We're adding a cargo drone to the catalogue: a battery-powered heavy-lift quadcopter with a coaxial pair of rotors at each corner. Our buyers are contractors who take slung loads to building sites, islands and mountain huts, and do their own field repairs, so a blade or a motor has to change with hand tools. Plan on 100 aircraft a year. The hook must be rated for 120 kg, and I want to lift that too. Take-off mass is capped at 200 kg. At that mass it should hover for 10 minutes and land with a fifth of its charge left. Cruise is 20 m/s.

Crews work from pads 3.5 m square and arrive in a van. Packed, the aircraft must fit in 1.3 by 1.2 m and stand under 0.9 m high, with anything that comes off for charging carried separately. No battery may weigh over 25 kg, because one person carries it. Two people lift the rest, so keep that under 65 kg. The slings end in a steel ring of 13 mm bar. The pilot drops the load from the air, and someone on the ground must be able to free it with the power dead. Losing one motor or one battery must not bring the aircraft down. Expect rain and dust, and landings at 2 g on one side with the load already gone.

We have a normal light-engineering shop with machining, sheet metal, welding, printers and assembly benches. Around us are suppliers for castings, forgings, mouldings, extrusions, composites, rubber, springs, circuit boards and finishing.

---

**What 200 kg asks of the rotors**

The pad sets the rotor size. I use 1,372 mm rotors with motors 1,696 mm apart across and 1,464 mm fore and aft. The span is then 1,696 + 1,372 = 3,068 mm by 2,836 mm, and neighbouring tips clear by 92 mm.

I estimate loaded hover at 2,040 rpm and 15 N m a rotor. Eight of these take 25.6 kW at the shafts and about 29 kW from the batteries, or 325 A at 88.8 V. Rotors of 1,100 mm would be easier to pack, but hover power rises as diameter falls: 29 × 1,372/1,100 = 36 kW, or about 407 A. One battery could not carry that.

At 2,750 rpm the estimate is 28 N m a motor and 360 kg of total thrust. The motors are rated at 19 N m and 40 N m peak, so they drive the rotors directly. Gearing would allow smaller motors, but adds eight gearboxes to lubricate and seal.

**Two batteries beside an open bay**

One large battery would weigh about 40 kg, too much for one person, and its loss would end the flight. Two 24-cell packs of 41 Ah work in parallel, each about 20 kg. Each management board is rated for 350 A, close above the 325 A hover, so whether one pack can hold it is still open.

The packs hang outside a rectangular frame and slide out upward. This leaves the middle for the hook. Ribs on the cases run in grooves of milled brackets. The rear ribs are 4 mm taller than the front ones, so a pack will not start the wrong way round. The socket meets a plug on a rubber mount, so the guides carry the pack and the contacts do not.

**Arms that pass each other when folded**

Removable arms would pack well, but the crew would unplug six leads at each corner. I fold the arms through 132° and leave the leads connected. The front joints sit 432 mm out along the arm and the rear ones 566 mm. With equal distances the folded front and rear arms would lie in the same place.

A rigid propeller is 1,372 mm long and would stick out of the packed envelope, so each blade swings 90° on its own pivot. The rear blades fold in pointing rearward, because pointing forward they would strike front rotors that are still spread. Left so, they would reach about 1.60 m across, 0.4 m too wide. Once all arms are in, the crew turns the rear rotors outward by 154°, and the blades point forward, about 9 mm clear of the front ones. The packs come out before the front arms swing in.

At full thrust a pair lifts 90 kg, or 883 N. At the root's mouth, 762 mm inboard, that is 673 N m. The 50 × 3 mm carbon tube has a section modulus of 4,910 mm³, giving 137 MPa. The 45 × 2.5 mm outer tube sees about 140 MPa where it leaves the front hinge. Its 20 mm lead holes, 236 mm from the motor, would leave only about 1,600 mm³: 208 N m would give 130 MPa before the stress rise at the hole. A carbon sleeve, 2 mm thick and 60 mm long, is bonded inside there. With it the section has about 2,300 mm³ and sees 90 MPa, and the arm test must watch that spot.

The front fold carries 883 N × 0.616 m = 544 N m. Two M8 screw heads 45 mm apart form the stop, with shims that remove play. A 12 mm stainless pin and a cam lever hold the 7075 halves together. A spring pin blocks the lever, and a switch on each arm keeps the aircraft from arming until all four levers are home.

**Blades and their roots**

A blade weighs about 0.35 kg with its eye. With its mass centred near 0.255 m, it pulls 0.35 × 0.255 × 288² = 7.4 kN at 2,750 rpm. Plastic alone should not take that round a pivot, so each blade is moulded over a 7075 eye with a tapering tang. On the 14 mm sleeve the eye bears 7,400/(14 × 16) = 33 MPa.

At 1,600 blades a year, moulds for the two hands make sense. Glass-filled nylon would mould easily, but I estimate flutter from 2,150 rpm. PPS-GF40 moves the estimate above 3,100 rpm. It is brittle and could throw pieces at the crew, so the blades are carbon-epoxy, pressed in heated moulds, with glass cloth against the eye so that rain does not corrode it. This costs more and needs flutter and whirl tests.

**Frame and landing gear**

The beams are 25 × 70 mm 6061 extrusions. Laser-cut 7075 gussets above and below join them to milled arm roots, with epoxy and screws. Dowels only locate the plates.

The skids are bent 25.4 × 2 mm tube. A 2 g landing of the 97 kg aircraft on one side puts 97 × 9.81 × 2/2 = 952 N on a leg. Over 148 mm fore and aft and 129 mm sideways that is 187 N m, or 234 MPa if the leg acts alone. Cross tubes tie the skids against spreading.

**A hook that opens under load**

The load sits 26 mm from the hook's pivot. Its 31 N m rests on a half-round sear with an effective lever of 83 mm, so the tip presses with about 375 N. I estimate 0.45 N m at the servo, against its rated 1 N m. The servo only pushes the release lever, so a lanyard can turn the sear with the power off.

The beam above spans 326 mm. At 1,200 N it bends with 98 N m, giving 18 MPa. A load swinging 30° fore or aft is worse: I estimate about 120 MPa in the top wall round the end screws, if it acts alone. Rotorcraft cargo hooks are designed for 2.5 times the load; that would make 300 MPa, above the yield of 6061-T6, so 5 mm stainless plates lie inside the beam under the screw heads. They are about eleven times as stiff as the wall and leave it 300/12 = 25 MPa. I estimate 190 MPa in the plates, just under their yield of 205 MPa. That is too close for an estimate: a finer sum must confirm it before release, or the plates must be thicker.

**Current, signals and weather**

Pack leads of 35 mm² meet at two copper bars behind the front beam. Each speed controller has its own pair of leads and a 125 A link. The controllers clamp round the arms, with their fins between the rotors. At the fold the leads run in a wrap that reaches 105 mm into the inner half. Folding draws it out by 76 mm, so it stays in its liner.

Two separate 12 V supplies each feed one flight controller, and either keeps the aircraft flying.

Battery cases seal at both ends and breathe through a membrane vent. The hood closes on foam, and the controller lids seal on their thermal pads and on foam round the tube.

**Making 100 a year**

Highly loaded fittings are milled or turned, and plates are laser-cut. Ducts, clips and the chin are printed in PA12, which needs no tooling. Lids at 800 a year and battery ends at 200 are moulded with 1° of draft. The hood is moulded too, and at 100 a year it is the weakest case for a tool. Motor kits, bearings, carbon tubes, cells, flight controllers, sensors and the servo are bought.

**Assembly and field service**

The frame is bonded first. Landing gear, brackets, bus bars and cargo release follow, then arms, nose and batteries. A propeller comes off with four M5 screws, and a motor with four M6 screws once its leads are parted.

**Check against the brief**

- Hook rating of 120 kg: designed for 1,200 N. The cargo beam is worked out for 3,000 N, but its screw plates have only 7% in hand, and hook, sear, cheeks and side beams are not worked out yet. All this must be settled before release; proof test to come.
- Lifting 120 kg within 200 kg: missed with both packs, which leave 200 − 97 = 103 kg. With one pack the total is 197 kg, but there is no spare battery and only about 6 minutes of hover. So 120 − 103 = 17 kg must come out of cells and frame. The flight controllers refuse to arm on one pack. Ten minutes of hover needs 325/6/0.8 = 68 Ah, so the 33 kg of cells can lose only 33 × 14/82 = 6 kg; whether the frame can lose the other 11 kg is not yet shown.
- Hover for 10 minutes: 82 Ah × 0.8/325 A = 12 minutes by estimate, but only 10 once the cells are 6 kg lighter; to be tested.
- Cruise at 20 m/s: to be tested, with root fatigue and flutter.
- Pad: met, 3.07 by 2.84 m on 3.5 m square.
- Packed size: met, with the packs out and all propellers on. It is 701 + 564 = 1,265 mm from the rear blades' tips to the open rear levers, about 1.12 m across and 0.79 m high, against 1.3, 1.2 and 0.9 m. The clips hold the arms for handling only; on the road, straps must tie the arms to the frame and the rear blades to the front joints. The model has no straps yet, and they must be added before release.
- Carrying: met by estimate, about 20 kg a battery and 57 kg for the rest, where 25 and 65 kg are allowed; to be weighed.
- Sling ring: met; for the 13 mm bar the throat is 22 mm wide, and 20 mm high above the hook.
- Release from the air and by hand: servo and lever are provided, but the lanyard for the lever's hole is still to be added; to be tested at 120 kg.
- Loss of a battery: not shown. The estimated 325 A is only 7% under one board's 350 A, and once the remaining pack sags below 29,000/350 = 83 V, the hover draws more. Either a stronger board or the time that this one bears the overload must be settled before release, then tested.
- Loss of a motor: the remaining rotor gives about 45 kg where an even share is 50 kg, so the other corners must rebalance. The flight controllers idle the opposite-turning rotor diagonally across, so that six carry 33 kg each. That takes 15 × 33/25 = 20 N m, just over the motors' 19 N m rating, so the pilot must land without delay. This is tight: how long the motors bear 20 N m must be worked out before release, or a stronger motor chosen, and the result tested.
- Rain and dust: spray and dust tests to come.
- Landing at 2 g: drop test to come.
- Hand-tool repairs: met for a blade, with four M5 screws for the propeller and two M8 for its blades. Four M6 screws free a motor, but the connectors in its leads aren't drawn yet, and must be placed where a hand can reach them.
- 100 a year: the processes suit it; not costed.

The lighter cells and frame for the 120 kg lift are still to be worked out. The model that follows doesn't have them, and they hold up its release.

design.py (build123d, millimetres) builds the pieces and their assembly, and ends with product, the parts list, where each made piece names the folder of its shop programs. Its other words: bodies: what moves as one, the first standing still; joins: how the copies of a body hold; joints: a tree, each at 0 in the pose drawn; stops: copies that meet at the end of a range; followers: pushed along until they touch; springs: their two ends; cables: drawn only; order: each copy with the way it comes from, and how far; show: about six seconds of the product at work; bends: pressed aside as the other moves; carries: the load of its use; yearly: how many are made in a year; spec: the ratings, loads, sizes and flows of such a product; drives: what moves each axis; tools: tool points with their payload; balances: it walks, flies, swims or balances. Part 1 of 5:

FILE: design.py
"""Heavy-lift coaxial quadcopter: four folding arms, eight direct-drive rotors, two batteries, a cargo release.
The nose points to -y, and +x is the aircraft's left."""

import math
from collections import defaultdict, namedtuple
from functools import cache
from itertools import pairwise

from build123d import *


# ---------------------------------------------------------------- layout
ARM_Z = 644  # the tubes' axes above the floor
ARM_Y = 116  # where an arm's axis crosses the centre plane
ARM_ANGLE = 36  # off the x axis
MOTOR_S = 1048  # stations s run along an arm from the centre plane
FOLD_S = {"front": 432, "rear": 566}
FOLD = 132
PARKED = {"front": 13, "rear": -20}  # folded blades point this far off their arm, toward its pin
REAR_TURN = 154  # once all arms are in, the rear rotors turn so far outward, and their blades point forward
INNER_TUBE, INNER_WALL = 50, 3
OUTER_TUBE, OUTER_WALL = 45, 2.5
STIFFENER_WALL, STIFFENER_L = 2, 60  # a sleeve inside the outer tube, where the leads' holes weaken it
BOND, TUBE_BOND = 0.1, 0.3  # glue gaps on the diameter; glass beads in the epoxy centre the tubes
LEAD_IN = 0.5
PRESS, BEARING_FIT = 0.02, 0.012  # interference of dowels, and of inner bearing rings
SLIP = 0.03  # play of pins and bushes in 7075, which cracks round a press fit
GRINDING = 0.1  # stock a side
DRAFT = 1  # on moulded pieces, which all draw along z
UPPER_ROTOR_ANGLES = (67, 128, 121, 50)  # from +x: front left, front right, rear left, rear right
LOWER_ROTOR_ANGLES = (63, 127, 122, 52)

# ---------------------------------------------------------------- frame
BEAM_W, BEAM_H, BEAM_FLANGE, BEAM_WEB = 25, 70, 5, 4
SIDE_X, CROSS_Y = 163, 234
SIDE_LENGTH, CROSS_LENGTH = 368, 224
SIDE_SCREWS, CROSS_SCREWS = (126, 148, 170), (55, 77, 99)
DOWEL_D, DOWEL_L, DOWEL_PROUD, DOWEL_HOLE = 6, 10, 1, 6.5  # the gussets are bonded and screwed; dowels find them, and epoxy fills their play
GUSSET_T, GUSSET_LAP, GUSSET_WEB = 3.04, 10, 50
ROOT_S, ROOT_END, ROOT_W, ROOT_COLLAR = 165, 286, 66, 8
ROOT_SEAT, ROOT_WAY = 80, 40  # depth of the tube's seat; cable way
ROOT_THROUGH = [(s, t) for s in (174, 197) for t in (-25, 25)]
ROOT_TAPPED = [(s, t) for s in (228, 266) for t in (-27, 27)]
ROOT_DOWELS = [(212, t) for t in (-26, 26)]
ROOT_LOCK_S, ROOT_POCKET = 255, 7  # all lock screws end within the tubes' walls, clear of the leads
FRAME_TOP, FRAME_BOTTOM = ARM_Z + BEAM_H / 2, ARM_Z - BEAM_H / 2
DUCT_LENGTH, DUCT_W, DUCT_H, DUCT_WALL = 200, 20, 34, 2
DUCT_SCREWS = [(y, z) for y in (-80, 80) for z in (-23, 23)]
LEAD_HOLE_X, LEAD_HOLE = 80, 18  # signal leads through the front beam
LANE, SIGNAL_LANE, SUPPLY_D, SIGNAL_D = 5, 9, 6.5, 3.5  # leads in an arm
GRIP_L, GRIP_SQUEEZE, GRIP_SLIT = 12, 0.6, 0.4  # slit rubber grips, which go on the finished loom from the side
COIL_R, COIL_TURNS, COIL_LEAD_IN, RETURN_D = 17, 3, 70, 3  # the slack behind the wrap, and the shock cord that draws it back
BUNG_R, BUNG_LANES = 5.4, {0: 3.5, 1: 3.5, 2: 3.5, 3: 2, 4: 3.5, 5: 2, 6: 3.5, 7: 3.5}  # the leads into the nose

# ---------------------------------------------------------------- landing gear
SKID_D, SKID_WALL, SKID_R = 25.4, 2, 56  # the tightest that the tube bears
SKID_X, SKID_LEAN = 286, 12.7
SKID_HALF = [(233.5, 588), (480, 93), (440, 0), (323, 0), (263, 62)]  # corners in the skid's plane: along, up
SOCKET_D, SOCKET_WALL, SOCKET_DEPTH, SOCKET_BOLT, LEG_PLATE_T = 34.925, 4.6, 54, 34, 12.7
BRACE_D, BRACE_WALL, BRACE_Z, BRACE_GAP, BRACE_BOLT = 19.05, 1.5, 324, 20, 42
TEE_LENGTH, TEE_WALL, TEE_REACH, TEE_EARS, TEE_EAR_X, TEE_EAR_W = 84, 3.5, 58, (-35, 35), -21, 12

# ---------------------------------------------------------------- fold: x outward from the joint faces, y toward the pin
HINGE_H, HINGE_SIDE, HINGE_ROUND, HINGE_BLANK = 62, 29.5, 12, 53.5
INNER_LENGTH, INNER_SLEEVE, OUTER_LENGTH, OUTER_SLEEVE, HINGE_SEAT = 104, 29, 84, 29, 75
COLLAR_NECK, COLLAR_GROOVE = 27, (74, 77)  # a groove sets off the collar at the outer half's end
PIN_Y, PIN_D, PIN_HEAD, PIN_HEAD_H, PIN_GROOVE, KNUCKLE_R = 33, 12, 17, 3, 11.5, 12
EAR_Z, NOTCH_X, NOTCH_Y, HINGE_WAY, HINGE_BLEND = 23, 20, 11.5, 30, 6.5
BUSH_D, BUSH_LENGTH, BUSH_FLANGE = 14, 15, 20
INNER_LOCK_X, OUTER_LOCK_X = -50, 30  # screws that clock each half on its tube, and back the bond
WRAP_D, WRAP_HELD, WRAP_REACH = 23.5, 20, 105  # the leads cross the fold in a wrap that is fast in the outer half; folding draws it 76 out of the inner one
WAY_LINER_BORE, WAY_FUNNEL, COLLAR_BARB = 25, 12, (33, 3)
KNUCKLE_Z = EAR_Z - 1.1
LATCH_X, LATCH_Y, LATCH_EAR, LATCH_PIN, LATCH_HEAD, LATCH_GROOVE = 20, -38.5, 19, 8, 12, 7.6
LEVER_H, LEVER_PLAY, LEVER_BACK, LEVER_TAIL, LEVER_OPEN = 24, 0.2, -52, 76, 45
CAM_DWELL, CAM_MOUTH, CAM_RISE = 5, 20, 1  # degrees of the lever, and its draw between them
DETENT, SEAT_D, SEAT_BORE, SEAT_LENGTH = (33, -39), 6, 3.2, 12
CATCH_PIN, CATCH_BORE, CATCH_TRAVEL, CATCH_RAMP = 3, 3.3, 3.5, (5, 1.5)  # a second catch under the detent; radius of its ramp, and how far that stands off the lever
LOCK_SWITCH, LOCK_MAGNET = (5, 9), (4, 2)  # they report that the arm is spread and its lever home
FOLD_STOPS, FACE_GAP = [(-10, z) for z in (-22.5, 22.5)], 0.6  # two screw heads stand this proud and take the lift's thrust
STOP_WELL, STOP_HEAD_H, STOP_SHIM = 14.5, 8, 0.5  # shims under them set the latch free of play
CLIP_X, CLIP_W, CLIP_WALL, CLIP_EAR, CLIP_SCREW_Z, CLIP_REACH = -128, 26, 4.5, 7, 33.5, 103
CLIP_LUGS, CLIP_LUG_W = (CLIP_X - 9, CLIP_X + 9), 8
JAW_W, JAW_T, CORD_D, CORD_CATCH = 28, 8, 8, 3  # rubber cords in the jaws hold the folded arm

# ---------------------------------------------------------------- motor: z from the mount's face
MOUNT_L, MOUNT_W, MOUNT_H, MOUNT_FLANGE, MOUNT_NECK, MOUNT_PAD = 64, 84, 100, 7, 25, (29, 13)
MOUNT_PILOT, MOUNT_WELL, MOUNT_LOCKS = 44, 23, (-17, 17)
PHASE_X, TUBE_HOLE, PHASE_NOTCH, PHASE_NOTCH_H, NOTCH_DEPTH = -10, 20, 20, 9.5, 14
MOTOR_PCD = 80
MOTOR_BOLTS = [(MOTOR_PCD / 2 * math.cos(math.radians(a)), MOTOR_PCD / 2 * math.sin(math.radians(a))) for a in (60, 120, 240, 300)]
BASE_D, BASE_RIM, BASE_HUB, BASE_H, BASE_HUB_H, BASE_SPIGOT, BASE_SPOKE = 100, 90, 46, 36, 42, 2, 12
SHIELD_D, SHIELD_Z = 138, (6, 8.5)
STATOR_ID, STATOR_OD, STATOR_Z, STATOR_H, SLOTS, POLES = 96, 133, 14, 25, 36, 42
BEARING_BORE, BEARING_RACE, BEARING_D, BEARING_W, BEARING_LAND = 17, 22.8, 35, 10, 31  # 6003, sealed, C3
BEARING_Z = (5, BASE_HUB_H - BEARING_W)
BELL_D, BELL_Z, BELL_TOP, RING_ID, RING_TOP = 145, 9, 54, 140, 43
CAP_PLATE, CAP_ID, CAP_SPIGOT, VENTS, VENT_W, VENT_TOP = 3, 135, 3.8, 12, 22, 48.5
SHAFT_FLANGE, SHAFT_FLANGE_H, SHAFT_SHOULDER, SHAFT_BORE, SHAFT_END, SHAFT_TOP, SHAFT_GROOVE = 46, 7, 21, 9, 2, 58, 16.2

# ---------------------------------------------------------------- propeller, 54 x 20 inch
PIVOT_X, HUB_R, HUB_WAIST, HUB_T, HUB_PAD, HUB_PAD_H = 46, 23, 21, 8, 32, 3
HUB_SCREWS = [(x, y) for x in (-9, 9) for y in (-14.5, 14.5)]
BLADE_ROOT_R, BLADE_ROOT_T, WASHER_T, BLADE_SWING = 22, 16, 1, 90
DISC_D, DISC_T, DISC_FITTED, THRUST_T = 28, 0.8, 1.3, 1  # a disc spring on a steel washer sets the drag: 680 N, about 1 N m
EYE_D, EYE_R, EYE_T, EYE_STEP = 18, 19, 6, 26  # a metal eye, moulded into the root
TANG_END, TANG_TIP_W, TANG_TIP_T = 120, 18, 1.2  # its tang thins evenly, so that the stiffness runs out without a step
TANG_WIDEST, TANG_W = 92, 50  # it widens with the blade, and leaves no plastic over 6 thick
TANG_HOLE, TANG_ROWS = 4, {32: (-12, -4, 4, 12), 44: (-11, 0, 11), 56: (-7, 7), 112: (-6, 6)}  # epoxy and glass run through it, clear of where it bends most
STOP_X, STOP_Y, STOP_H = 15, (9, 19), 20
SLEEVE_D, SLEEVE_SEAT, COVER_R, COVER_WAIST, COVER_T, PIVOT_HEAD = 14, 2, 21, 9.5, 7, 5
BLADE_Z = BELL_TOP + HUB_T + HUB_PAD_H + WASHER_T + BLADE_ROOT_T / 2
THRUST_Z = BLADE_Z + BLADE_ROOT_T / 2 + WASHER_T
COVER_Z = THRUST_Z + THRUST_T + DISC_FITTED
BLADE_ROWS = [  # from the pivot: leading edge, trailing edge, thickness, pitch angle, rise, thickness of the edges. The twist begins beyond the flat tang
    (18, 21.4, -21.4, 15, 0, 0, 14), (50, 23, -24, 13, 0, 0, 7), (85, 27, -37, 7.3, 0, 0, 4.8), (125, 34, -49, 5.5, 3, -0.4, 4.2), (200, 35, -47, 5.8, 15, 1, 0.9), (330, 34, -39, 5.7, 12, 12, 0.9),
    (470, 30, -31, 4.8, 9.5, 14.5, 0.9), (580, 21, -24, 3.2, 8, 12, 0.9), (640, 7, -22, 2.2, 7, 8, 0.9)]  # by estimate for PPS-GF40: no flutter below 3100 rpm, and 17 +- 15 MPa in the root at 20 m/s; the carbon-epoxy blades are still to be tested
BLADE_SECTIONS = 40
BLADE_CAMBER, BLADE_GATE = 0.03, 0.3

# ---------------------------------------------------------------- speed controller: x along the tube, z away from it
ESC_S, ESC_W, ESC_X, ESC_GAP = MOTOR_S - 162, 72, (-62, 82), 0.4
SINK_TOP, SINK_PLATE, SADDLES, LIP_Z = 50, 5, ((-62, -46), (56, 82)), (28, 34)
FINS, FIN_T, FIN_GAP, FIN_H = 12, 2.2, 5, 19
CLAMP_X, CLAMP_Y, CLAMP_HEAD_Z = (-54, 69), 29, 10
ESC_PHASE_X, ESC_LEAD_X, LINER_Z, LEAD_DIP = 68, -74, 17, 10
ESC_BOARD, ESC_BOARD_X, ESC_BOARD_T, BOARD_T = (116, 65), -2, 2, 1.6
PAD_T, PAD_FITTED, ESC_BOSS = 1.5, 1.2, 6  # soft silicone; the board is screwed down on bosses
LID_RIM = SINK_TOP + PAD_FITTED
BOARD_TOP = LID_RIM + ESC_BOARD_T
SUPPLY_PAD, SIGNAL_PAD, PHASE_PADS = (-54.5, 14), (-55.5, 0), [(24.5, y) for y in (-21.4, 0, 21.4)]
LOCK_PAD, BOARD_SCREWS = (-53, -26.5), [((a[0] + b[0]) / 2, (a[1] + b[1]) / 2) for a, b in pairwise(PHASE_PADS)]  # two screws stand among the transistors
BANK_PAD, BANK_X, BANK_Z, BANK_ROWS, BANK_PITCH, POLYMER_D, POLYMER_H = (-30.5, 26), -9, BOARD_TOP + 5, 5, 10.6, 10, 12.5  # the link's capacitors
CAN_D, CAN_L, CAN_Z = 16, 31.5, 79.7
LID_SCREWS = [(x, y) for x in (-41, 51) for y in (-27.5, 27.5)]
LID_TOP, LID_WALL, LID_END, LID_WELL, LID_HEAD_Z = 75, 2, -86, 6, BOARD_TOP + 3
REST_X, REST_W, REST_TOP = -21, 28, 90
DRAIN_X, DRAIN_D, FOAM_SQUEEZE = REST_X + 7, 5, 1.2  # a drain in each lid's hump, plugged in the upper one; foam closes the lids round the tube
BELT, BELT_H, BELT_RIBS, BELT_RIB_W = 1.4, 13, (-55, 44, 74), 4  # round the lid's rim

# ---------------------------------------------------------------- battery: z from the base's floor
BATTERY_X, BATTERY_Z, BATTERY_LIFT = 262, 456, 400
CASE_W, CASE_L, CASE_H, CASE_WALL, RIBS, RIB_PITCH, RIB_H = 137, 248, 244, 2.8, 8, 27, 1.5
ENDS = {"front": -1, "rear": 1}
GUIDE_X, GUIDE_W, GUIDE_H = 37, 10, {"front": 8, "rear": 12}  # the rear ribs are taller, so that a pack won't start the wrong way round
CASE_SCREWS = [(x, y) for x in (-GUIDE_X, GUIDE_X) for y in (-126.6, 126.6)]
GUARD_X, GUARD_Y, GUARD_L, GUARD_IN, GUARD_WALL, PACK_WALL, LUG_H, LIP_H, LIP_SCREW = 73, 128.5, 34, 44, 4.2, 2.5, 4, 9, 4
CAP_X, CAP_GUARD_X, CAP_LIP = 71.1, 74.5, 13
FLOOR_T, BATTERY_CAP_H, BLOCK_W, BLOCK_Y, BLOCK_Z, BLOCK_TOP = 6, 45, 60, (98, 150), 14, 57
HANDLE_W, HANDLE_T, HANDLE_TOP, HANDLE_FOOT, HANDLE_EDGE = 22, 9, 76, 74, 1.5
HANDLE_SCREWS = [(0, s * y) for s in (-1, 1) for y in (80, 91)]
CELLS, CELL_W, CELL_T, CELL_H, CELL_GUARD_T = 24, 129, 9, 258, 0.5
ROOF_FLANGE, ROOF_WALL, ROOF_T, ROOF_TOP, ROOF_Y = 3, 2, 4, 31.5, 120.3  # a metal cover under the cap seals the cells in, and cools their board
BASE_SEAL_T, BASE_SEAL_FITTED = 3, 1.8  # foam, which follows the base where the cells weigh it down
CASE_Z, SEAL_W, SEAL_R, FOOT_Y, FOOT_L = (BASE_SEAL_FITTED, CASE_H - ROOF_FLANGE - PAD_FITTED), 3.05, 5, CASE_SCREWS[-1][1], 4  # the case stands between two seals, on feet outside them
SIDE_GUARD_Z, END_GUARD_Z, SIDE_GUARD_W = (2, CASE_H + 16), (2, CASE_Z[1]), 224
FOAM_X, FOAM_W, FOAM_L, SWELL_FREE, SWELL_PACKED = 57, 16, 180, 17, 10
PLUG_Y, PLUG_W, PLUG_T, PLUG_H, PLUG_FLOAT, PLUG_MOUNT = 138, 42, 15, 34, 1.5, (15, -26)  # on the aircraft
SOCKET_SIZE, SOCKET_NOSE, SOCKET_FLANGE, SOCKET_SCREW_X = (52, 16, 16), (36, 9, 15), 2.5, 22  # on the pack
CONTACT_X, CONTACT_W, CONTACT_T, POWER_SWITCH = 9.5, 13, 4, (33, 84)
BREATHER_AT, BREATHER_D, BREATHER_L, BREATHER_FLATS, BREATHER_H = (-33, 84), 12, 10, 17, 7.5  # a membrane vent M12x1.5 in the cell cover
BRACKET_Y, BRACKET_T, BRACKET_L, BRACKET_WALL, BRACKET_FOOT = 129, 22, 118, 4, 14
BRACKET_TOP = BATTERY_Z + CASE_H + BLOCK_Z - ARM_Z
BRACKET_SCREWS, BRACKET_LEADS = (-23, 23), {-10.5: 12, 2.5: 12, 13: 6}  # heights and sizes of the leads' holes
PLUNGER_X, PLUNGER_Z = 62, 12  # from the battery's middle and the case's top
PLUNGER_TRAVEL, PLUNGER_SEAT, PLUNGER_HOLE = 6, 0.5, 7.5
RAMP_W, RAMP_H, RAMP_LAND, FUNNEL = 8, 7, 0.8, 5  # ramps on the pack push the plunger back, and funnels on the brackets find its ribs

# ---------------------------------------------------------------- nose: corners of the facets, on the left side
CREASE_Z, NOSE_BACK, NOSE_WALL, CHIN_Z, HOOD_BLEND = 688, -169, 2.5, 598, 5
CREASE = [(72, -364, CREASE_Z), (136, -317, CREASE_Z), (205, -214, CREASE_Z), (172, NOSE_BACK, CREASE_Z)]
BROW, CROWN, RIDGE = (70, -360, 697), (52, -310, 747), (80, NOSE_BACK - 90 * math.tan(math.radians(DRAFT)), CREASE_Z + 90)
ANTENNA, ANTENNA_Z, ANTENNA_PAD = (154, -225), 712, 44
HOOD_POST, HOOD_SCREW_X, HOOD_SCREW_Z = (108, -290), 30, 693
HOOD_SEAL_W, HOOD_SEAL_T, SEAL_Z, NOSE_FLOOR_T, SEALANT = 2.5, 1.5, CREASE_Z - 1, 2, 0.2  # the hood shuts on foam, over the chin and a floor behind it
SHEET_T, SHEET_R, DECK_T = 3.04, 3.1, 2.66  # nose frame and deck
TRAY_Z, TRAY_FRONT, TRAY_W, SHELF_W, TAB_TOP, LIP_TOP = 603, -337, 190, 84, 650, 699
TRAY_SCREWS = [(x, z) for x in (-88, 88) for z in (-21, 21)]
CHIN_SCREWS = [(x, y) for side in (-1, 1) for x, y in ((side * 88, -260), (side * 38, -322))]
DAMPERS, DAMPER_H, DECK_SPAN = [(x, y) for x in (-30, 30) for y in (-304, -192)], 15, (-313, -182)  # round the deck's centre of mass
CARRIER_SCREWS, CARRIER_Z = [(x, -CROSS_Y) for x in (-30, 30)], FRAME_TOP + SHEET_T
DECK_Z = CARRIER_Z + DECK_T + DAMPER_H
CONTROLLERS, RADIO, MAST_Y, MAST_H = [(-24, -269), (24, -269)], (0, -212), 26, 35
CONVERTERS, DOWN_RADAR, HUB_AT, HUB_BOARD, HUB_POST = [(-66, -290), (66, -290)], (0, -284), (0, -286), (120, 64), 30
HUB_HOLES = [(x, y) for x in (-38, 38) for y in (-28, 28)]
CAMERA_Z, HOUSING_W, HOUSING_H, HOUSING_FRONT, HOUSING_SCREW_X = 631, 86, 36, -366, 31
RADAR_W, RADAR_T, RADAR_H, RADAR_TOP, RADAR_BACK, RADAR_SCREWS = 66, 26, 76, 584, -322, [(-16, 560), (16, 560)]
STOP_SWITCH = (-56, 735)
BUS_L, BUS_W, BUS_T, BUS_Y, BUS_Z, BUS_SCREW_X = 136, 19.05, 6.35, -209, 8, 38
BUS_ENDS, BUS_MOUTH = (-64, 58), 36  # the two bars' screws pass each other
FUSE_X, FUSE_Z, FUSE_EAR, FUSE_T = 84, 22, 17, 10
LUGS_X, LUG_T, LUG_REACH = (-47.5, -28.5, -9.5, 9.5, 28.5, 47.5), 2, 28
ARM_FUSE_W, ARM_FUSE_H, ARM_FUSE_REACH = 18, 9.4, 56  # on the plus bar, in place of the arms' lugs

# ---------------------------------------------------------------- cargo release
CARGO_W, CARGO_H, CARGO_WALL, CHEEK_T, HOOK_T = 25.4, 50.8, 3.18, 4.76, 9.53
CARGO_Z = FRAME_BOTTOM - CARGO_H / 2
CHEEK_BOLTS, HOOK_X, SEAR_X, HOOK_Z, HOOK_OPEN = (-30, 50), -26, 70, 530, 70
THROAT_W, HOOK_TOP, HOOK_STOP = 22, 8, (50, 17)
CARGO_SCREWS, CARGO_ACCESS = (-4.75, 4.75), 18.5  # across the beam, close to its walls, so that they take a swinging load's twist
SCREW_PLATE_T = 5  # steel under these screws' heads, which spares the beam's top wall
SEAR_D, SEAR_COLLAR, SEAR_KEY, SEAR_GROOVE, SEAR_BUSH = 10, 14, 4, 9.6, (12, 7, 18)
SEAR_REST, SEAR_EDGE, SEAR_STOP = 120, 145, 60  # degrees: where the hook's tip bears, where the round ends when shut, and how far a hand turns it
SERVO_X, SERVO_HOLES = SEAR_X + 28, [(x, y) for x in (-34.85, 14.65) for y in (-5, 5)]
CRANK_R, CRANK_PIN, CRANK_TURN, HORN_W, HORN_H = 13, 5, 180, 8, 5
RELEASE_Z, RELEASE_T, RELEASE_L, RELEASE_W, FINGER_L, FINGER_W = 17.5, 3.04, 70, 9, 14, 7  # the lever, above the front cheek
POST_D, POST_H, SPRING_D, SPRING_WIRE, SPRING_COILS, SPRING_FREE, SPRING_FITTED = 6, 22, 7, 0.8, 25, 30, 40

LOW, HIGH = (Align.CENTER, Align.CENTER, Align.MIN), (Align.CENTER, Align.CENTER, Align.MAX)
UP, DOWN, EAST, WEST, NORTH, SOUTH = (0, 0, 1), (0, 0, -1), (1, 0, 0), (-1, 0, 0), (0, 1, 0), (0, -1, 0)
PITCH = {3: 0.5, 4: 0.7, 5: 0.8, 6: 1, 8: 1.25, 12: 1.5}
SIDES = (-1, 1)
QUARTERS = [(sx, sy) for sx in SIDES for sy in SIDES]


def sin(degrees):
    return math.sin(math.radians(degrees))


def cos(degrees):
    return math.cos(math.radians(degrees))


def tan(degrees):
    return math.tan(math.radians(degrees))


# ---------------------------------------------------------------- features that many pieces share
Bore = namedtuple("Bore", "kind d at way depth blind")


def holes(kind, d, spots, way, depth, blind=False):
    """Holes of one size that start at the spots: "drill", "tap", "ream" or "flat" (a counterbore)."""
    return [Bore(kind, d, Vector(at), Vector(way), depth, blind) for at in spots]


def facing(at, way, x_dir=None):
    return Plane(at, x_dir=x_dir, z_dir=way).location


def rod(d, at, way, length, mode=Mode.ADD):
    add(Solid.make_cylinder(d / 2, length, Plane(at, z_dir=way)), mode=mode)


def block(xs, ys, zs, mode=Mode.ADD):
    add(Solid.make_box(*(max(v) - min(v) for v in (xs, ys, zs)), Plane((min(xs), min(ys), min(zs)))), mode=mode)


def drill(bores):
    """Cuts holes from the piece being built. A blind thread's core hole runs three pitches further, a blind reamed hole's 2."""
    tools = []
    for b in bores:
        tools.append(Solid.make_cylinder(b.d / 2, b.depth, Plane(b.at, z_dir=b.way)))
        if b.blind:
            core, beyond = (b.d - PITCH[b.d], 3 * PITCH[b.d]) if b.kind == "tap" else (round(b.d - 0.3, 1), 2)
            tools.append(Solid.make_cylinder(core / 2, b.depth + beyond, Plane(b.at, z_dir=b.way)))
    add(tools, mode=Mode.SUBTRACT)


def lead_in(d, at, way):
    add(Solid.make_cone(d / 2 + LEAD_IN, d / 2, LEAD_IN, Plane(at, z_dir=way)), mode=Mode.SUBTRACT)


def outline(corners, radius=0):
    """A face within the corners (x, y) or (x, y, radius)."""
    with BuildSketch(mode=Mode.PRIVATE) as face:
        Polygon(*[c[:2] for c in corners], align=None)
        for c in corners:
            if r := c[2] if len(c) > 2 else radius:
                fillet(face.vertices().sort_by_distance((*c[:2], 0))[0], r)
    return face.sketch


def box_outline(xs, ys, radius=0):
    return outline([(xs[0], ys[0]), (xs[1], ys[0]), (xs[1], ys[1]), (xs[0], ys[1])], radius)


def prism(face, plane, start, end, mode=Mode.ADD):
    """Extrudes a flat face, laid on the plane, between two heights above it."""
    extrude(plane.offset(start) * face, amount=end - start, dir=plane.z_dir, mode=mode)


def tub(xs, ys, zs, radius, wall=0, crown=0):
    """A drafted box that narrows from zs[0] toward zs[1], or what lies a wall inside it; crown: the radius round its narrow end."""
    (x0, x1), (y0, y1), way = sorted(xs), sorted(ys), math.copysign(1, zs[1] - zs[0])
    height = abs(zs[1] - zs[0]) - wall
    base = box_outline((x0 + wall, x1 - wall), (y0 + wall, y1 - wall), max(radius - wall, 0.5 + height * tan(DRAFT)))
    with BuildPart(mode=Mode.PRIVATE) as body:
        extrude(Plane.XY.offset(zs[0]) * base, amount=height, dir=(0, 0, way), taper=DRAFT)
        if crown > wall:
            fillet(body.edges().group_by(Axis.Z)[-(way > 0)], crown - wall)
    return body.part


def cone(d, at, top, mode=Mode.ADD):
    """A drafted boss or well, d across at the point, that widens up to the top."""
    height = top - at[2]
    add(Solid.make_cone(d / 2, d / 2 + height * tan(DRAFT), height, Plane(at)), mode=mode)


def pilot(d, at, depth):
    """A cored hole for a tapping screw, from the point upward."""
    add(Solid.make_cone(d / 2 + 0.05, d / 2 + 0.05 - depth * tan(0.6), depth, Plane(at)), mode=Mode.SUBTRACT)


def arc_slot(points, width):
    """A face with round ends along the arc through three points."""
    with BuildSketch(mode=Mode.PRIVATE) as face:
        SlotArc(Edge.make_three_point_arc(*points), width)
    return face.sketch


def spin(profile, axis=Axis.Z, mode=Mode.ADD):
    """Revolves corners (radius, station) about Z or X."""
    plane = Plane.XZ if axis == Axis.Z else Plane.YX
    revolve(plane * outline(profile), axis, mode=mode)


ALONG_Y = Plane((0, 0, 0), x_dir=EAST, z_dir=SOUTH)  # sketches in (x, z); heights run to -y


# ================================================================ frame
def along_arm(x, y):
    """Station and offset toward the fold pin, on the front left arm, of a point of the plan."""
    return x * cos(ARM_ANGLE) - (y + ARM_Y) * sin(ARM_ANGLE), x * sin(ARM_ANGLE) + (y + ARM_Y) * cos(ARM_ANGLE)


def between(stations):
    return [(a + b) / 2 for a, b in pairwise(stations)]


def flange_holes(stations):
    kinds = (("tap", 5, stations), ("ream", DOWEL_D - PRESS, between(stations)))
    return [b for kind, d, xs in kinds for z in SIDES for b in holes(kind, d, [(s * x, 0, z * BEAM_H / 2) for s in SIDES for x in xs], (0, 0, -z), BEAM_FLANGE)]


def web_holes(kind, d, side, spots):
    return holes(kind, d, [(x, side * BEAM_W / 2, z) for x, z in spots], (0, -side, 0), BEAM_WEB)


BRACKET_MID = BRACKET_Y + BRACKET_T / 2
BRACKET_SPOTS = [(s * BRACKET_MID, z) for s in SIDES for z in BRACKET_SCREWS]
SIDE_BEAM_HOLES = [  # +y faces the bay
    *flange_holes(SIDE_SCREWS), *web_holes("drill", 6.6, -1, BRACKET_SPOTS), *web_holes("drill", 11, 1, BRACKET_SPOTS),
    *[b for side in SIDES for z, d in BRACKET_LEADS.items() for b in web_holes("drill", d, side, [(s * BRACKET_MID, z) for s in SIDES])],
    *web_holes("tap", 4, 1, DUCT_SCREWS), *holes("tap", 5, [(x, 0, -BEAM_H / 2) for x in CARGO_SCREWS], UP, BEAM_FLANGE)]
REAR_BEAM_HOLES = flange_holes(CROSS_SCREWS)
FRONT_BEAM_HOLES = [
    *REAR_BEAM_HOLES, *web_holes("tap", 4, -1, TRAY_SCREWS), *web_holes("tap", 4, 1, [(s * x, z) for s in SIDES for x, z in ((BUS_SCREW_X, 0), (FUSE_X + FUSE_EAR, FUSE_Z))]),
    *[b for side in SIDES for b in web_holes("drill", LEAD_HOLE, side, [(s * LEAD_HOLE_X, 0) for s in SIDES])],
    *holes("tap", 4, [(x, 0, BEAM_H / 2) for x, y in CARRIER_SCREWS], DOWN, BEAM_FLANGE)]


def beam_section():
    w, h = BEAM_W / 2, BEAM_H / 2
    return box_outline((-w, w), (-h, h), SHEET_R) - box_outline((BEAM_WEB - w, w - BEAM_WEB), (BEAM_FLANGE - h, h - BEAM_FLANGE), 1)


def beam(length, bores):
    with BuildPart() as part:
        prism(beam_section(), Plane.YZ, -length / 2, length / 2)
        drill(bores)
    return part.part


def make_side_beam():
    return beam(SIDE_LENGTH, SIDE_BEAM_HOLES)


def make_front_beam():
    return beam(CROSS_LENGTH, FRONT_BEAM_HOLES)


def make_rear_beam():
    return beam(CROSS_LENGTH, REAR_BEAM_HOLES)


def over_beams(side_stations, cross_stations):
    return [along_arm(SIDE_X, -y) for y in side_stations] + [along_arm(x, -CROSS_Y) for x in cross_stations]


GUSSET_BEAM_SCREWS, BEAM_DOWELS = over_beams(SIDE_SCREWS, CROSS_SCREWS), over_beams(between(SIDE_SCREWS), between(CROSS_SCREWS))
GUSSET_HOLES = [b for d, spots in ((5.5, GUSSET_BEAM_SCREWS + ROOT_THROUGH + ROOT_TAPPED), (DOWEL_HOLE, BEAM_DOWELS + ROOT_DOWELS))
                for b in holes("drill", d, [(*at, GUSSET_T / 2) for at in spots], DOWN, GUSSET_T)]


def make_gusset():
    x0, x1, y0, y1, w = SIDE_X - BEAM_W / 2, SIDE_X + BEAM_W / 2, -CROSS_Y + BEAM_W / 2, -CROSS_Y - BEAM_W / 2, ROOT_W / 2
    side_end, cross_end, end = GUSSET_LAP - SIDE_SCREWS[0], CROSS_SCREWS[0] - GUSSET_LAP, ROOT_END - ROOT_COLLAR
    corners = [(*along_arm(x0, side_end), 4), (*along_arm(x1, side_end), 4), ((x1 - w * sin(ARM_ANGLE)) / cos(ARM_ANGLE), w, 20), (end, w, 4), (end, -w, 4),
               ((-y1 - ARM_Y - w * cos(ARM_ANGLE)) / sin(ARM_ANGLE), -w, 20), (*along_arm(cross_end, y1), 4), (*along_arm(cross_end, y0), 4),
               (*along_arm(x0 - GUSSET_WEB, y0), 20), (*along_arm(x0, y0 + GUSSET_WEB), 20)]
    with BuildPart() as part:
        prism(outline(corners), Plane.XY, -GUSSET_T / 2, GUSSET_T / 2)
        drill(GUSSET_HOLES)
    return part.part


ROOT_HOLES = [
    *[b for z in SIDES for b in holes("drill", 5.5, [(*at, z * BEAM_H / 2) for at in ROOT_THROUGH], (0, 0, -z), BEAM_H / 2)],
    *[b for z in SIDES for b in holes("tap", 5, [(*at, z * BEAM_H / 2) for at in ROOT_TAPPED], (0, 0, -z), 14.5, True)],
    *[b for z in SIDES for b in holes("ream", DOWEL_D + SLIP, [(*at, z * BEAM_H / 2) for at in ROOT_DOWELS], (0, 0, -z), DOWEL_L - GUSSET_T, True)],
    *[b for t in SIDES for b in holes("tap", 6, [(ROOT_LOCK_S, t * ROOT_W / 2, 0)], (0, -t, 0), 9)]]
ROOT_COLLAR_R = 14


def make_arm_root():
    w, h = ROOT_W / 2, BEAM_H / 2
    with BuildPart() as part:
        block((ROOT_S, ROOT_END - ROOT_COLLAR), (-w, w), (-h, h))
        prism(box_outline((-w, w), (-h, h), ROOT_COLLAR_R), Plane.YZ, ROOT_END - ROOT_COLLAR, ROOT_END)
        for z in SIDES:  # lightening pockets under the gussets
            prism(box_outline((ROOT_S + 5, ROOT_END - ROOT_COLLAR - 5), (-19, 19), 7), Plane.XY, z * (h - ROOT_POCKET), z * h, Mode.SUBTRACT)
        rod(INNER_TUBE + TUBE_BOND, (ROOT_END, 0, 0), WEST, ROOT_SEAT, Mode.SUBTRACT)
        rod(ROOT_WAY, (ROOT_END, 0, 0), WEST, ROOT_END - ROOT_S, Mode.SUBTRACT)
        lead_in(INNER_TUBE + TUBE_BOND, (ROOT_END, 0, 0), WEST)
        drill(ROOT_HOLES)
    return part.part


def make_duct():
    """Lies on a side beam's inner web, y = 0."""
    h, half = DUCT_H / 2, DUCT_LENGTH / 2
    with BuildPart() as part:
        prism(outline([(0, -h), (DUCT_W, -h, 5), (DUCT_W, h, 5), (0, h)]), Plane.YZ, -half, half)
        for x, z in DUCT_SCREWS:
            prism(box_outline((x - 9, x + 9), (z - 7, z + 7), 3), ALONG_Y, -3, 0)
        prism(outline([(0, DUCT_WALL - h), (DUCT_W - DUCT_WALL, DUCT_WALL - h, 3), (DUCT_W - DUCT_WALL, h - DUCT_WALL, 3), (0, h - DUCT_WALL)]), Plane.YZ, -half, half, Mode.SUBTRACT)
        drill(holes("drill", 4.5, [(x, 0, z) for x, z in DUCT_SCREWS], NORTH, 3))
    return part.part


# ================================================================ landing gear
SKID_PLANE = Plane((SKID_X, 0, SKID_D / 2), x_dir=NORTH, z_dir=(cos(SKID_LEAN), 0, sin(SKID_LEAN)))
SKID_CORNERS = [(-u, v) for u, v in SKID_HALF] + SKID_HALF[::-1]
LEG_TOP = SKID_PLANE.from_local_coords(SKID_CORNERS[0])
LEG_UP = (LEG_TOP - SKID_PLANE.from_local_coords(SKID_CORNERS[1])).normalized()
LEG_PLANE = Plane(LEG_TOP, x_dir=Vector(UP) - LEG_UP * LEG_UP.Z, z_dir=LEG_UP)
SKID_BOLT = SKID_PLANE.to_local_coords(SKID_PLANE.origin + LEG_PLANE.y_dir)  # level, and square to the front leg
TEE_AT = LEG_TOP - LEG_UP * ((LEG_TOP.Z - BRACE_Z) / LEG_UP.Z)
TEE_PLANE = Plane(TEE_AT, x_dir=Vector(WEST) - LEG_UP * LEG_UP.dot(Vector(WEST)), z_dir=LEG_UP)
TEE_WAY = TEE_PLANE.to_local_coords(TEE_AT + Vector(WEST))
BRACE_HALF = round(TEE_AT.X) - BRACE_GAP


def make_skid():
    with BuildPart() as part:
        with BuildLine() as path:
            FilletPolyline(*SKID_CORNERS, radius=SKID_R)
        with BuildSketch(Plane(path.wire() @ 0, z_dir=path.wire() % 0)):
            Circle(SKID_D / 2)
            Circle(SKID_D / 2 - SKID_WALL, mode=Mode.SUBTRACT)
        sweep(path=path.wire())
        at = SKID_PLANE.to_local_coords(LEG_TOP - LEG_UP * SOCKET_BOLT)
        hole = Solid.make_cylinder(2.75, 2 * SKID_D, Plane(at - SKID_BOLT * SKID_D, z_dir=SKID_BOLT))
        add([hole, hole.mirror(Plane.YZ)], mode=Mode.SUBTRACT)
    return part.part


BRACE_HOLES = holes("drill", 4.5, [(s * (TEE_AT.X - BRACE_BOLT), 0, BRACE_D / 2) for s in SIDES], DOWN, BRACE_D)


def make_brace():
    with BuildPart() as part:
        rod(BRACE_D, (-BRACE_HALF, 0, 0), EAST, 2 * BRACE_HALF)
        rod(BRACE_D - 2 * BRACE_WALL, (-BRACE_HALF, 0, 0), EAST, 2 * BRACE_HALF, Mode.SUBTRACT)
        drill(BRACE_HOLES)
    return part.part


def make_tee():
    """A slit clamp on the leg (z), with a webbed socket for the brace."""
    r, half = SKID_D / 2 + TEE_WALL, TEE_LENGTH / 2
    neck, stub = TEE_WAY * (TEE_REACH - 4), BRACE_D / 2 + TEE_WALL
    with BuildPart() as part:
        Cylinder(r, TEE_LENGTH)
        rod(2 * stub, (0, 0, 0), TEE_WAY, TEE_REACH)
        prism(outline([(0, 2 - half), (r, 2 - half), (28, neck.Z - 23, 30), (neck.X, neck.Z - stub + 2), (neck.X - 4, neck.Z + stub - 2), (24, neck.Z + 14, 20), (r, half - 2), (0, half - 2)]), ALONG_Y, -4, 4)
        for z in TEE_EARS:
            prism(box_outline((TEE_EAR_X - 5, -8), (z - 6, z + 6), 3), ALONG_Y, -TEE_EAR_W / 2, TEE_EAR_W / 2)
        rod(10, TEE_WAY * BRACE_BOLT + Vector(0, stub + 0.5, 0), SOUTH, 2 * stub + 1)
        Cylinder(SKID_D / 2 + 0.02, TEE_LENGTH, mode=Mode.SUBTRACT)
        rod(BRACE_D + 0.3, TEE_WAY * (TEE_AT.X - BRACE_HALF), TEE_WAY, TEE_REACH, Mode.SUBTRACT)
        block((-30, 0), (-1, 1), (-half, half), Mode.SUBTRACT)
        drill(holes("drill", 4.5, [(TEE_EAR_X, 20, z) for z in TEE_EARS] + [TEE_WAY * BRACE_BOLT + Vector(0, 20, 0)], SOUTH, 40))
    return part.part


LEG_PLATE_HOLES = holes("tap", 5, [(*at, LEG_PLATE_T / 2) for at in ROOT_THROUGH], DOWN, LEG_PLATE_T)
LEG_PLATE_Z = FRAME_BOTTOM - GUSSET_T - LEG_PLATE_T / 2
SOCKET_MITRE = LEG_UP.get_angle(Vector(UP))
SOCKET_TOP = (LEG_PLATE_Z - LEG_PLATE_T / 2 - LEG_TOP.Z) / LEG_UP.Z  # where the leg's axis meets the plate
SOCKET_HOLES = holes("drill", 5.5, [(0, SOCKET_D / 2, -SOCKET_BOLT)], SOUTH, SOCKET_D)


def make_leg_plate():
    with BuildPart() as part:
        prism(box_outline((ROOT_S - 6, ROOT_THROUGH[-1][0] + 22), (-ROOT_W / 2, ROOT_W / 2), 6), Plane.XY, -LEG_PLATE_T / 2, LEG_PLATE_T / 2)
        drill(LEG_PLATE_HOLES)
    return part.part


def make_leg_socket():
    """A mitred tube, TIG-welded under the leg plate. z = 0 is the leg's end."""
    with BuildPart() as part:
        add(ring(SOCKET_D, SOCKET_D - 2 * SOCKET_WALL, -SOCKET_DEPTH, SOCKET_D))
        split(bisect_by=Plane((0, 0, SOCKET_TOP), z_dir=(sin(SOCKET_MITRE), 0, cos(SOCKET_MITRE))), keep=Keep.BOTTOM)
        drill(SOCKET_HOLES)
    return part.part


# ================================================================ folds
def knuckle_corners(x):
    """Corners of a lug round the pin that runs out into the hinge's side at x."""
    way = math.copysign(1, x)
    lean = 90 + math.degrees(math.atan2(PIN_Y - HINGE_SIDE, abs(x))) - math.degrees(math.acos(KNUCKLE_R / math.hypot(x, PIN_Y - HINGE_SIDE)))
    return [(0, PIN_Y - KNUCKLE_R), (0, PIN_Y), (way * KNUCKLE_R * sin(lean), PIN_Y + KNUCKLE_R * cos(lean)), (x, HINGE_SIDE, 30)]


def hinge_plan(length, flank, latch_end, latch_run, face):
    """A hinge half seen along its pin; negative sizes give the inner half."""
    way, rise = -math.copysign(1, length), math.sqrt((KNUCKLE_R + HINGE_BLEND) ** 2 - HINGE_BLEND**2)
    with BuildSketch(mode=Mode.PRIVATE) as plan:
        add(outline([(face, LATCH_Y - 10), (0, PIN_Y - rise), *knuckle_corners(flank), (length, HINGE_SIDE), (length, -HINGE_SIDE), (latch_run, -HINGE_SIDE, 20), (latch_end, LATCH_Y - 10, 20)]).faces())
        with Locations((0, PIN_Y)):
            Circle(KNUCKLE_R)
        add(outline([(0, PIN_Y), (0, PIN_Y - rise), (way * HINGE_BLEND, PIN_Y - rise)]))
        with Locations((way * HINGE_BLEND, PIN_Y - rise)):
            Circle(HINGE_BLEND, mode=Mode.SUBTRACT)
    return plan.sketch


INNER_PLAN, OUTER_PLAN = (-INNER_LENGTH, -66, -26, -66, -FACE_GAP), (OUTER_LENGTH, 42, 40, 62, 0)
INNER_PROFILE = [(INNER_SLEEVE, -INNER_LENGTH), (INNER_SLEEVE, -84), (HINGE_BLANK, -28), (HINGE_BLANK, KNUCKLE_R + 1)]
OUTER_PROFILE = [(OUTER_SLEEVE, OUTER_LENGTH), (OUTER_SLEEVE, COLLAR_GROOVE[0]), (HINGE_BLANK, 44), (HINGE_BLANK, -KNUCKLE_R - 1)]


def hinge_half(profile, plan, tube):
    """Turned to a flare, then milled flat round the pin and rounded along the lever's side."""
    h, end = HINGE_H / 2, profile[0][1]
    inward = (-math.copysign(1, end), 0, 0)
    section = outline([(60, -h), (60, h), (-HINGE_SIDE, h, HINGE_ROUND - 0.01), (-HINGE_SIDE, LATCH_EAR), (-60, LATCH_EAR), (-60, -LATCH_EAR), (-HINGE_SIDE, -LATCH_EAR), (-HINGE_SIDE, -h, HINGE_ROUND - 0.01)])
    with BuildPart() as part:
        spin([(0, end), *profile, (0, profile[-1][1])], Axis.X)
        prism(hinge_plan(*plan), Plane.XY, -h - 1, h + 1, Mode.INTERSECT)
        prism(section, Plane.YZ, -INNER_LENGTH - 1, INNER_LENGTH, Mode.INTERSECT)
        block((-INNER_LENGTH, INNER_LENGTH), (-60, -HINGE_SIDE), (-LEVER_H / 2 - LEVER_PLAY, LEVER_H / 2 + LEVER_PLAY), Mode.SUBTRACT)
        rod(tube + TUBE_BOND, (end, 0, 0), inward, HINGE_SEAT, Mode.SUBTRACT)
        rod(HINGE_WAY, (end, 0, 0), inward, 120, Mode.SUBTRACT)
        lead_in(tube + TUBE_BOND, (end, 0, 0), inward)
    return part.part


def lock_holes(kind, d, x, depth):
    return [b for z in SIDES for b in holes(kind, d, [(x, 0, z * HINGE_H / 2)], (0, 0, -z), depth)]


STOP_FLOOR = -STOP_HEAD_H - STOP_SHIM
INNER_HINGE_HOLES = [*holes("ream", PIN_D, [(0, PIN_Y, HINGE_H / 2)], DOWN, HINGE_H), *holes("ream", LATCH_PIN + SLIP, [(-LATCH_X, LATCH_Y, LATCH_EAR)], DOWN, 2 * LATCH_EAR),
                     *holes("flat", STOP_WELL, [(0, *at) for at in FOLD_STOPS], WEST, -STOP_FLOOR), *holes("tap", 8, [(STOP_FLOOR, *at) for at in FOLD_STOPS], WEST, 14, True),
                     *lock_holes("tap", 5, INNER_LOCK_X, 7)]
OUTER_HINGE_HOLES = [*holes("ream", BUSH_D + SLIP, [(0, PIN_Y, KNUCKLE_Z)], DOWN, 2 * KNUCKLE_Z), *holes("ream", LATCH_PIN + SLIP, [(LATCH_X, LATCH_Y, LATCH_EAR)], DOWN, 2 * LATCH_EAR),
                     *[b for z in SIDES for b in holes("tap", 6, [(*DETENT, z * LATCH_EAR)], (0, 0, -z), LATCH_EAR - LEVER_H / 2)], *lock_holes("tap", 5, OUTER_LOCK_X, 9.5),
                     *holes("drill", LOCK_SWITCH[0] + BOND, [(DETENT[0], -HINGE_SIDE, 0)], NORTH, 8)]


def make_inner_hinge():
    with BuildPart() as part:
        add(hinge_half(INNER_PROFILE, INNER_PLAN, INNER_TUBE))
        prism(box_outline((NOTCH_Y, 70), (-EAR_Z, EAR_Z), 5), Plane.YZ, -NOTCH_X, 20, Mode.SUBTRACT)
        drill(INNER_HINGE_HOLES)
    return part.part

def make_outer_hinge():
    with BuildPart() as part:
        add(hinge_half(OUTER_PROFILE, OUTER_PLAN, OUTER_TUBE))
        revolve(Plane.YX * box_outline((COLLAR_NECK, HINGE_BLANK), COLLAR_GROOVE), Axis.X, mode=Mode.SUBTRACT)
        for z in SIDES:  # rebates for the inner half's ears
            prism(box_outline((-30, NOTCH_X), (14, 70), HINGE_BLEND), Plane.XY, z * KNUCKLE_Z, z * HINGE_H, Mode.SUBTRACT)
        drill(OUTER_HINGE_HOLES)
    return part.part


PIN_R = (PIN_D - SLIP) / 2  # it turns in the bushes and is bonded in the ears
PIN_PROFILE = [(PIN_R - 0.5, -HINGE_H - 3), (PIN_R, -HINGE_H - 2.5), (PIN_R, 0), (PIN_HEAD / 2, 0), (PIN_HEAD / 2, PIN_HEAD_H - 1), (PIN_HEAD / 2 - 1, PIN_HEAD_H)]
PIN_GROOVE_Z = -HINGE_H - 1.2


def groove(bottom, z, width=1.1):
    """For a DIN 471 circlip that is 0.1 thinner."""
    spin([(bottom / 2, z), (bottom, z), (bottom, z + width), (bottom / 2, z + width)], mode=Mode.SUBTRACT)


def make_hinge_pin():
    with BuildPart() as part:
        spin([(0, PIN_PROFILE[0][1]), *PIN_PROFILE, (0, PIN_HEAD_H)])
        groove(PIN_GROOVE, PIN_GROOVE_Z)
    return part.part


LEVER_HOLES = [*holes("ream", LATCH_PIN + SLIP, [(-LATCH_X, LATCH_Y, LEVER_H / 2)], DOWN, LEVER_H), *holes("ream", SEAT_D + SLIP, [(*DETENT, LEVER_H / 2)], DOWN, LEVER_H)]
LEVER_FACE = -HINGE_SIDE - 0.5
RAMP_AT, MAGNET_AT = (DETENT[0] - 1, LEVER_FACE + CATCH_RAMP[1]), (DETENT[0], LEVER_FACE, 0)
MAGNET_HOLES = holes("flat", LOCK_MAGNET[0] + BOND, [MAGNET_AT], SOUTH, LOCK_MAGNET[1])


def make_lever():
    """Its slot closes in on the pivot and draws the keeper pin home, then dwells, so that no load can open it. The heel stops it when open."""
    inner, pivot, reach = LEVER_FACE, Vector(-LATCH_X, LATCH_Y), 2 * LATCH_X
    heel = (LATCH_Y + HINGE_SIDE + 2) / -sin(LEVER_OPEN)
    with BuildPart() as part:
        with BuildSketch():
            add(outline([(-LATCH_X, inner), (-LATCH_X, LEVER_BACK), (40, LEVER_BACK, 30), (LEVER_TAIL, LEVER_BACK + 7, 2), (LEVER_TAIL, LEVER_BACK + 14, 2), (56, LEVER_BACK + 14, 10), (42, inner, 4)]).faces())
            toe = pivot + Vector(-7 - heel, -7)
            with BuildSketch(mode=Mode.PRIVATE) as lobes:
                with Locations(pivot):
                    Circle(inner - LATCH_Y)
                with Locations(toe):
                    Circle(2)
                with Locations((-LATCH_X, LEVER_BACK + 4)):
                    Circle(4)
            make_hull(lobes.edges())
            for start, rise in ((0, 0), (CAM_DWELL, CAM_RISE)):
                path = [(start + (CAM_MOUTH - start) * t, reach - 0.19 + rise * t) for t in (0, 0.5, 1)]
                add(arc_slot([pivot + Vector(cos(a), sin(a)) * radius for a, radius in path], LATCH_PIN + 0.4), mode=Mode.SUBTRACT)
        extrude(amount=LEVER_H / 2, both=True)
        for z in SIDES:  # ramps that push the catch pin back; either face may be the lower
            add(Solid.make_cone(CATCH_RAMP[0], 0, CATCH_RAMP[0], Plane((*RAMP_AT, z * LEVER_H / 2), z_dir=(0, 0, -z))), mode=Mode.SUBTRACT)
        drill(LEVER_HOLES + MAGNET_HOLES)
    return part.part


def make_fold_liner():
    """The wrap slides in it and never leaves it. A bell mouth faces the fold, and a funnel the slack leads."""
    r, outside, rim, way = WAY_LINER_BORE / 2, (HINGE_WAY - 3 * BOND) / 2, INNER_TUBE / 2 - INNER_WALL - 0.4, INNER_LENGTH - HINGE_SEAT - FACE_GAP
    with BuildPart() as part:
        spin([(outside, 0), (outside, way), (rim, way), (rim, way + WAY_FUNNEL), (rim - 1.5, way + WAY_FUNNEL), (r, way, 6), (r, 0, 2)])
    return part.part


def make_wrap_collar():
    """Opens at its slit to go round the wrap, and is pushed into the outer half until its barb springs out."""
    r, outside, way, (barb, length) = WRAP_D / 2, (HINGE_WAY + GRIP_SQUEEZE) / 2, OUTER_LENGTH - HINGE_SEAT, COLLAR_BARB
    with BuildPart() as part:
        spin([(outside, 0), (outside, way), (barb / 2, way), (outside - 1, way + length), (r, way + length), (r, 0, 2)])
        block((0, barb), (-GRIP_SLIT / 2, GRIP_SLIT / 2), (0, way + length), Mode.SUBTRACT)
    return part.part


def clip_band(side, ear, hole):
    """Half of the band round the inner tube, with two lugs above and two below."""
    x0, x1, spots = CLIP_X - CLIP_W / 2, CLIP_X + CLIP_W / 2, [(x, side * ear, z * CLIP_SCREW_Z) for x in CLIP_LUGS for z in SIDES]
    with BuildPart() as part:
        rod(INNER_TUBE + 2 * CLIP_WALL, (x0, 0, 0), EAST, CLIP_W)
        for x in CLIP_LUGS:
            prism(box_outline((x - CLIP_LUG_W / 2, x + CLIP_LUG_W / 2), (-CLIP_SCREW_Z - 5, CLIP_SCREW_Z + 5), 3), ALONG_Y, -ear, ear)
        block((x0, x1), (side * 0.4, -side * 40), (-50, 50), Mode.SUBTRACT)
        drill(holes("drill", hole, spots, (0, -side, 0), ear))
    return part.part


def make_clip_strap():
    with BuildPart() as part:
        add(clip_band(-1, CLIP_EAR, 4))
        rod(INNER_TUBE, (CLIP_X - CLIP_W, 0, 0), EAST, 2 * CLIP_W, Mode.SUBTRACT)
    return part.part


CLIP_MOUTH = Vector(sin(FOLD), -cos(FOLD))
CLIP_PLANE = Plane(Vector(0, PIN_Y) + CLIP_MOUTH * PIN_Y + Vector(cos(FOLD), sin(FOLD)) * CLIP_REACH, x_dir=CLIP_MOUTH, z_dir=UP)
CORD_Z = (OUTER_TUBE + CORD_D) / 2 - CORD_CATCH
CORD_X = math.sqrt((CORD_Z + CORD_CATCH) ** 2 - CORD_Z**2)


def clip_stem(wall):
    with BuildPart() as part:
        with BuildSketch(Plane(CLIP_PLANE.location.inverse() * facing((CLIP_X, 14, 0), NORTH, EAST))):
            RectangleRounded(CLIP_W - 1 - 2 * wall, 46 - 4 * wall, 3)
        for x, height in ((-46, 40), (-19, 32)):
            with BuildSketch(Plane((x, 0, 0), x_dir=SOUTH, z_dir=EAST)):
                RectangleRounded(JAW_W - 4 - 2 * wall, height - 4 * wall, 3)
        loft(ruled=True)
    return part.part


def make_stowage_clip():
    """Built about the folded outer tube, which comes in from +x and squeezes past the cords."""
    r, local = OUTER_TUBE / 2, CLIP_PLANE.location.inverse()
    jaw = [(-12, r - 6), (0, r + 0.3), (6, CORD_Z + 1.5, 6), (18, CORD_Z + 1.5, 1.5), (21, r + 7, 1), (19, r + 9.5, 1.5), (8, r + 9.5, 20), (-8, r + JAW_T - 1.1)]
    with BuildPart() as part:
        add(local * clip_band(1, 2 * CLIP_EAR, 2.7))
        add(clip_stem(0) - clip_stem(2.6))
        with BuildSketch(ALONG_Y):
            Circle(r + JAW_T)
            Rectangle(40, 80, align=(Align.MIN, Align.CENTER), mode=Mode.SUBTRACT)
            for z in SIDES:
                add(outline([(x, z * height, *rest) for x, height, *rest in jaw]).faces())
            with Locations([(CORD_X, z * CORD_Z) for z in SIDES]):
                Circle((CORD_D + BOND) / 2, mode=Mode.SUBTRACT)
        extrude(amount=JAW_W / 2, both=True)
        rod(OUTER_TUBE, (0, -JAW_W, 0), NORTH, 2 * JAW_W, Mode.SUBTRACT)
        add(local * Solid.make_cylinder(INNER_TUBE / 2, 2 * CLIP_W, Plane((CLIP_X - CLIP_W, 0, 0), z_dir=EAST)), mode=Mode.SUBTRACT)
    return part.part


def make_clip_cord():
    with BuildPart() as part:
        Cylinder(CORD_D / 2, JAW_W, rotation=(90, 0, 0))
    return part.part


def carbon_tube(d, wall, start, end, bores):
    """Between two stations. It comes cut, ground at its ends and drilled in one jig, so its lock holes clock the fittings while the glue sets."""
    with BuildPart() as part:
        rod(d, (start, 0, 0), EAST, end - start)
        rod(d - 2 * wall, (start, 0, 0), EAST, end - start, Mode.SUBTRACT)
        drill(bores)
    return part.part


def tube_ends(end):
    return (ROOT_END - ROOT_SEAT, FOLD_S[end] - INNER_LENGTH + HINGE_SEAT), (FOLD_S[end] + OUTER_LENGTH - HINGE_SEAT, MOTOR_S + MOUNT_L / 2)


def make_inner_tube(end):
    return carbon_tube(INNER_TUBE, INNER_WALL, *tube_ends(end)[0], [*holes("drill", 6.2, [(ROOT_LOCK_S, 30, 0)], SOUTH, 60), *lock_holes("drill", 5.2, FOLD_S[end] + INNER_LOCK_X, 15)])


def make_outer_tube(end):
    bores = [*holes("drill", 5.2, [(MOTOR_S + x, 30, 0) for x in MOUNT_LOCKS], SOUTH, 60), *holes("drill", TUBE_HOLE, [(MOTOR_S + PHASE_X, 0, 30)], DOWN, 60),
             *holes("drill", TUBE_HOLE, [(ESC_S + x, 0, 30) for x in (ESC_PHASE_X, ESC_LEAD_X)], DOWN, 60), *lock_holes("drill", 5.2, FOLD_S[end] + OUTER_LOCK_X, 15),
             *holes("drill", LOCK_SWITCH[0] + 0.5, [(FOLD_S[end] + DETENT[0], -30, 0)], NORTH, 15)]
    return carbon_tube(OUTER_TUBE, OUTER_WALL, *tube_ends(end)[1], bores)


STIFFENER_D = OUTER_TUBE - 2 * OUTER_WALL - TUBE_BOND
STIFFENER_SPAN = [ESC_S + ESC_LEAD_X + s * STIFFENER_L / 2 for s in SIDES]


def make_tube_sleeve():
    """Glued inside the outer tube, round the holes by which the leads leave it."""
    return carbon_tube(STIFFENER_D, STIFFENER_WALL, *STIFFENER_SPAN, holes("drill", TUBE_HOLE, [(ESC_S + ESC_LEAD_X, 0, 30)], DOWN, 60))


# ================================================================ motors
MOUNT_HOLES = [
    *[b for z in SIDES for b in holes("drill", 6.6, [(*at, z * MOUNT_H / 2) for at in MOTOR_BOLTS], (0, 0, -z), MOUNT_FLANGE)],
    *[b for z in SIDES for b in holes("drill", TUBE_HOLE, [(PHASE_X, 0, z * (MOUNT_H / 2 - MOUNT_WELL))], (0, 0, -z), 8)],
    *[b for y in SIDES for b in holes("tap", 5, [(x, y * MOUNT_PAD[0], 0) for x in MOUNT_LOCKS], (0, -y, 0), 7.5)]]


def make_motor_mount():
    l, w, h = MOUNT_L / 2, MOUNT_W / 2, MOUNT_H / 2
    (pad, pad_h), gap = MOUNT_PAD, h - MOUNT_FLANGE
    with BuildPart() as part:
        prism(box_outline((-l, l), (-w, w), 12), Plane.XY, -h, h)
        for y in SIDES:
            relief = [(MOUNT_NECK, -gap), (w, -gap), (w, gap), (MOUNT_NECK, gap), (MOUNT_NECK, pad_h), (pad, pad_h), (pad, -pad_h), (MOUNT_NECK, -pad_h)]
            prism(outline([(y * a, b) for a, b in relief]), Plane.YZ, -l, l, Mode.SUBTRACT)
        rod(OUTER_TUBE + TUBE_BOND, (-l, 0, 0), EAST, MOUNT_L, Mode.SUBTRACT)
        lead_in(OUTER_TUBE + TUBE_BOND, (-l, 0, 0), EAST)
        for z in SIDES:
            rod(MOUNT_PILOT, (0, 0, z * h), (0, 0, -z), MOUNT_WELL, Mode.SUBTRACT)
            lead_in(MOUNT_PILOT, (0, 0, z * h), (0, 0, -z))
            block((-l, 0), (-PHASE_NOTCH / 2, PHASE_NOTCH / 2), (z * h, z * (h - NOTCH_DEPTH)), Mode.SUBTRACT)
        drill(MOUNT_HOLES)
    return part.part


SEAT_R, SPIGOT_R = STATOR_ID / 2 - 0.025, MOUNT_PILOT / 2 - 0.025
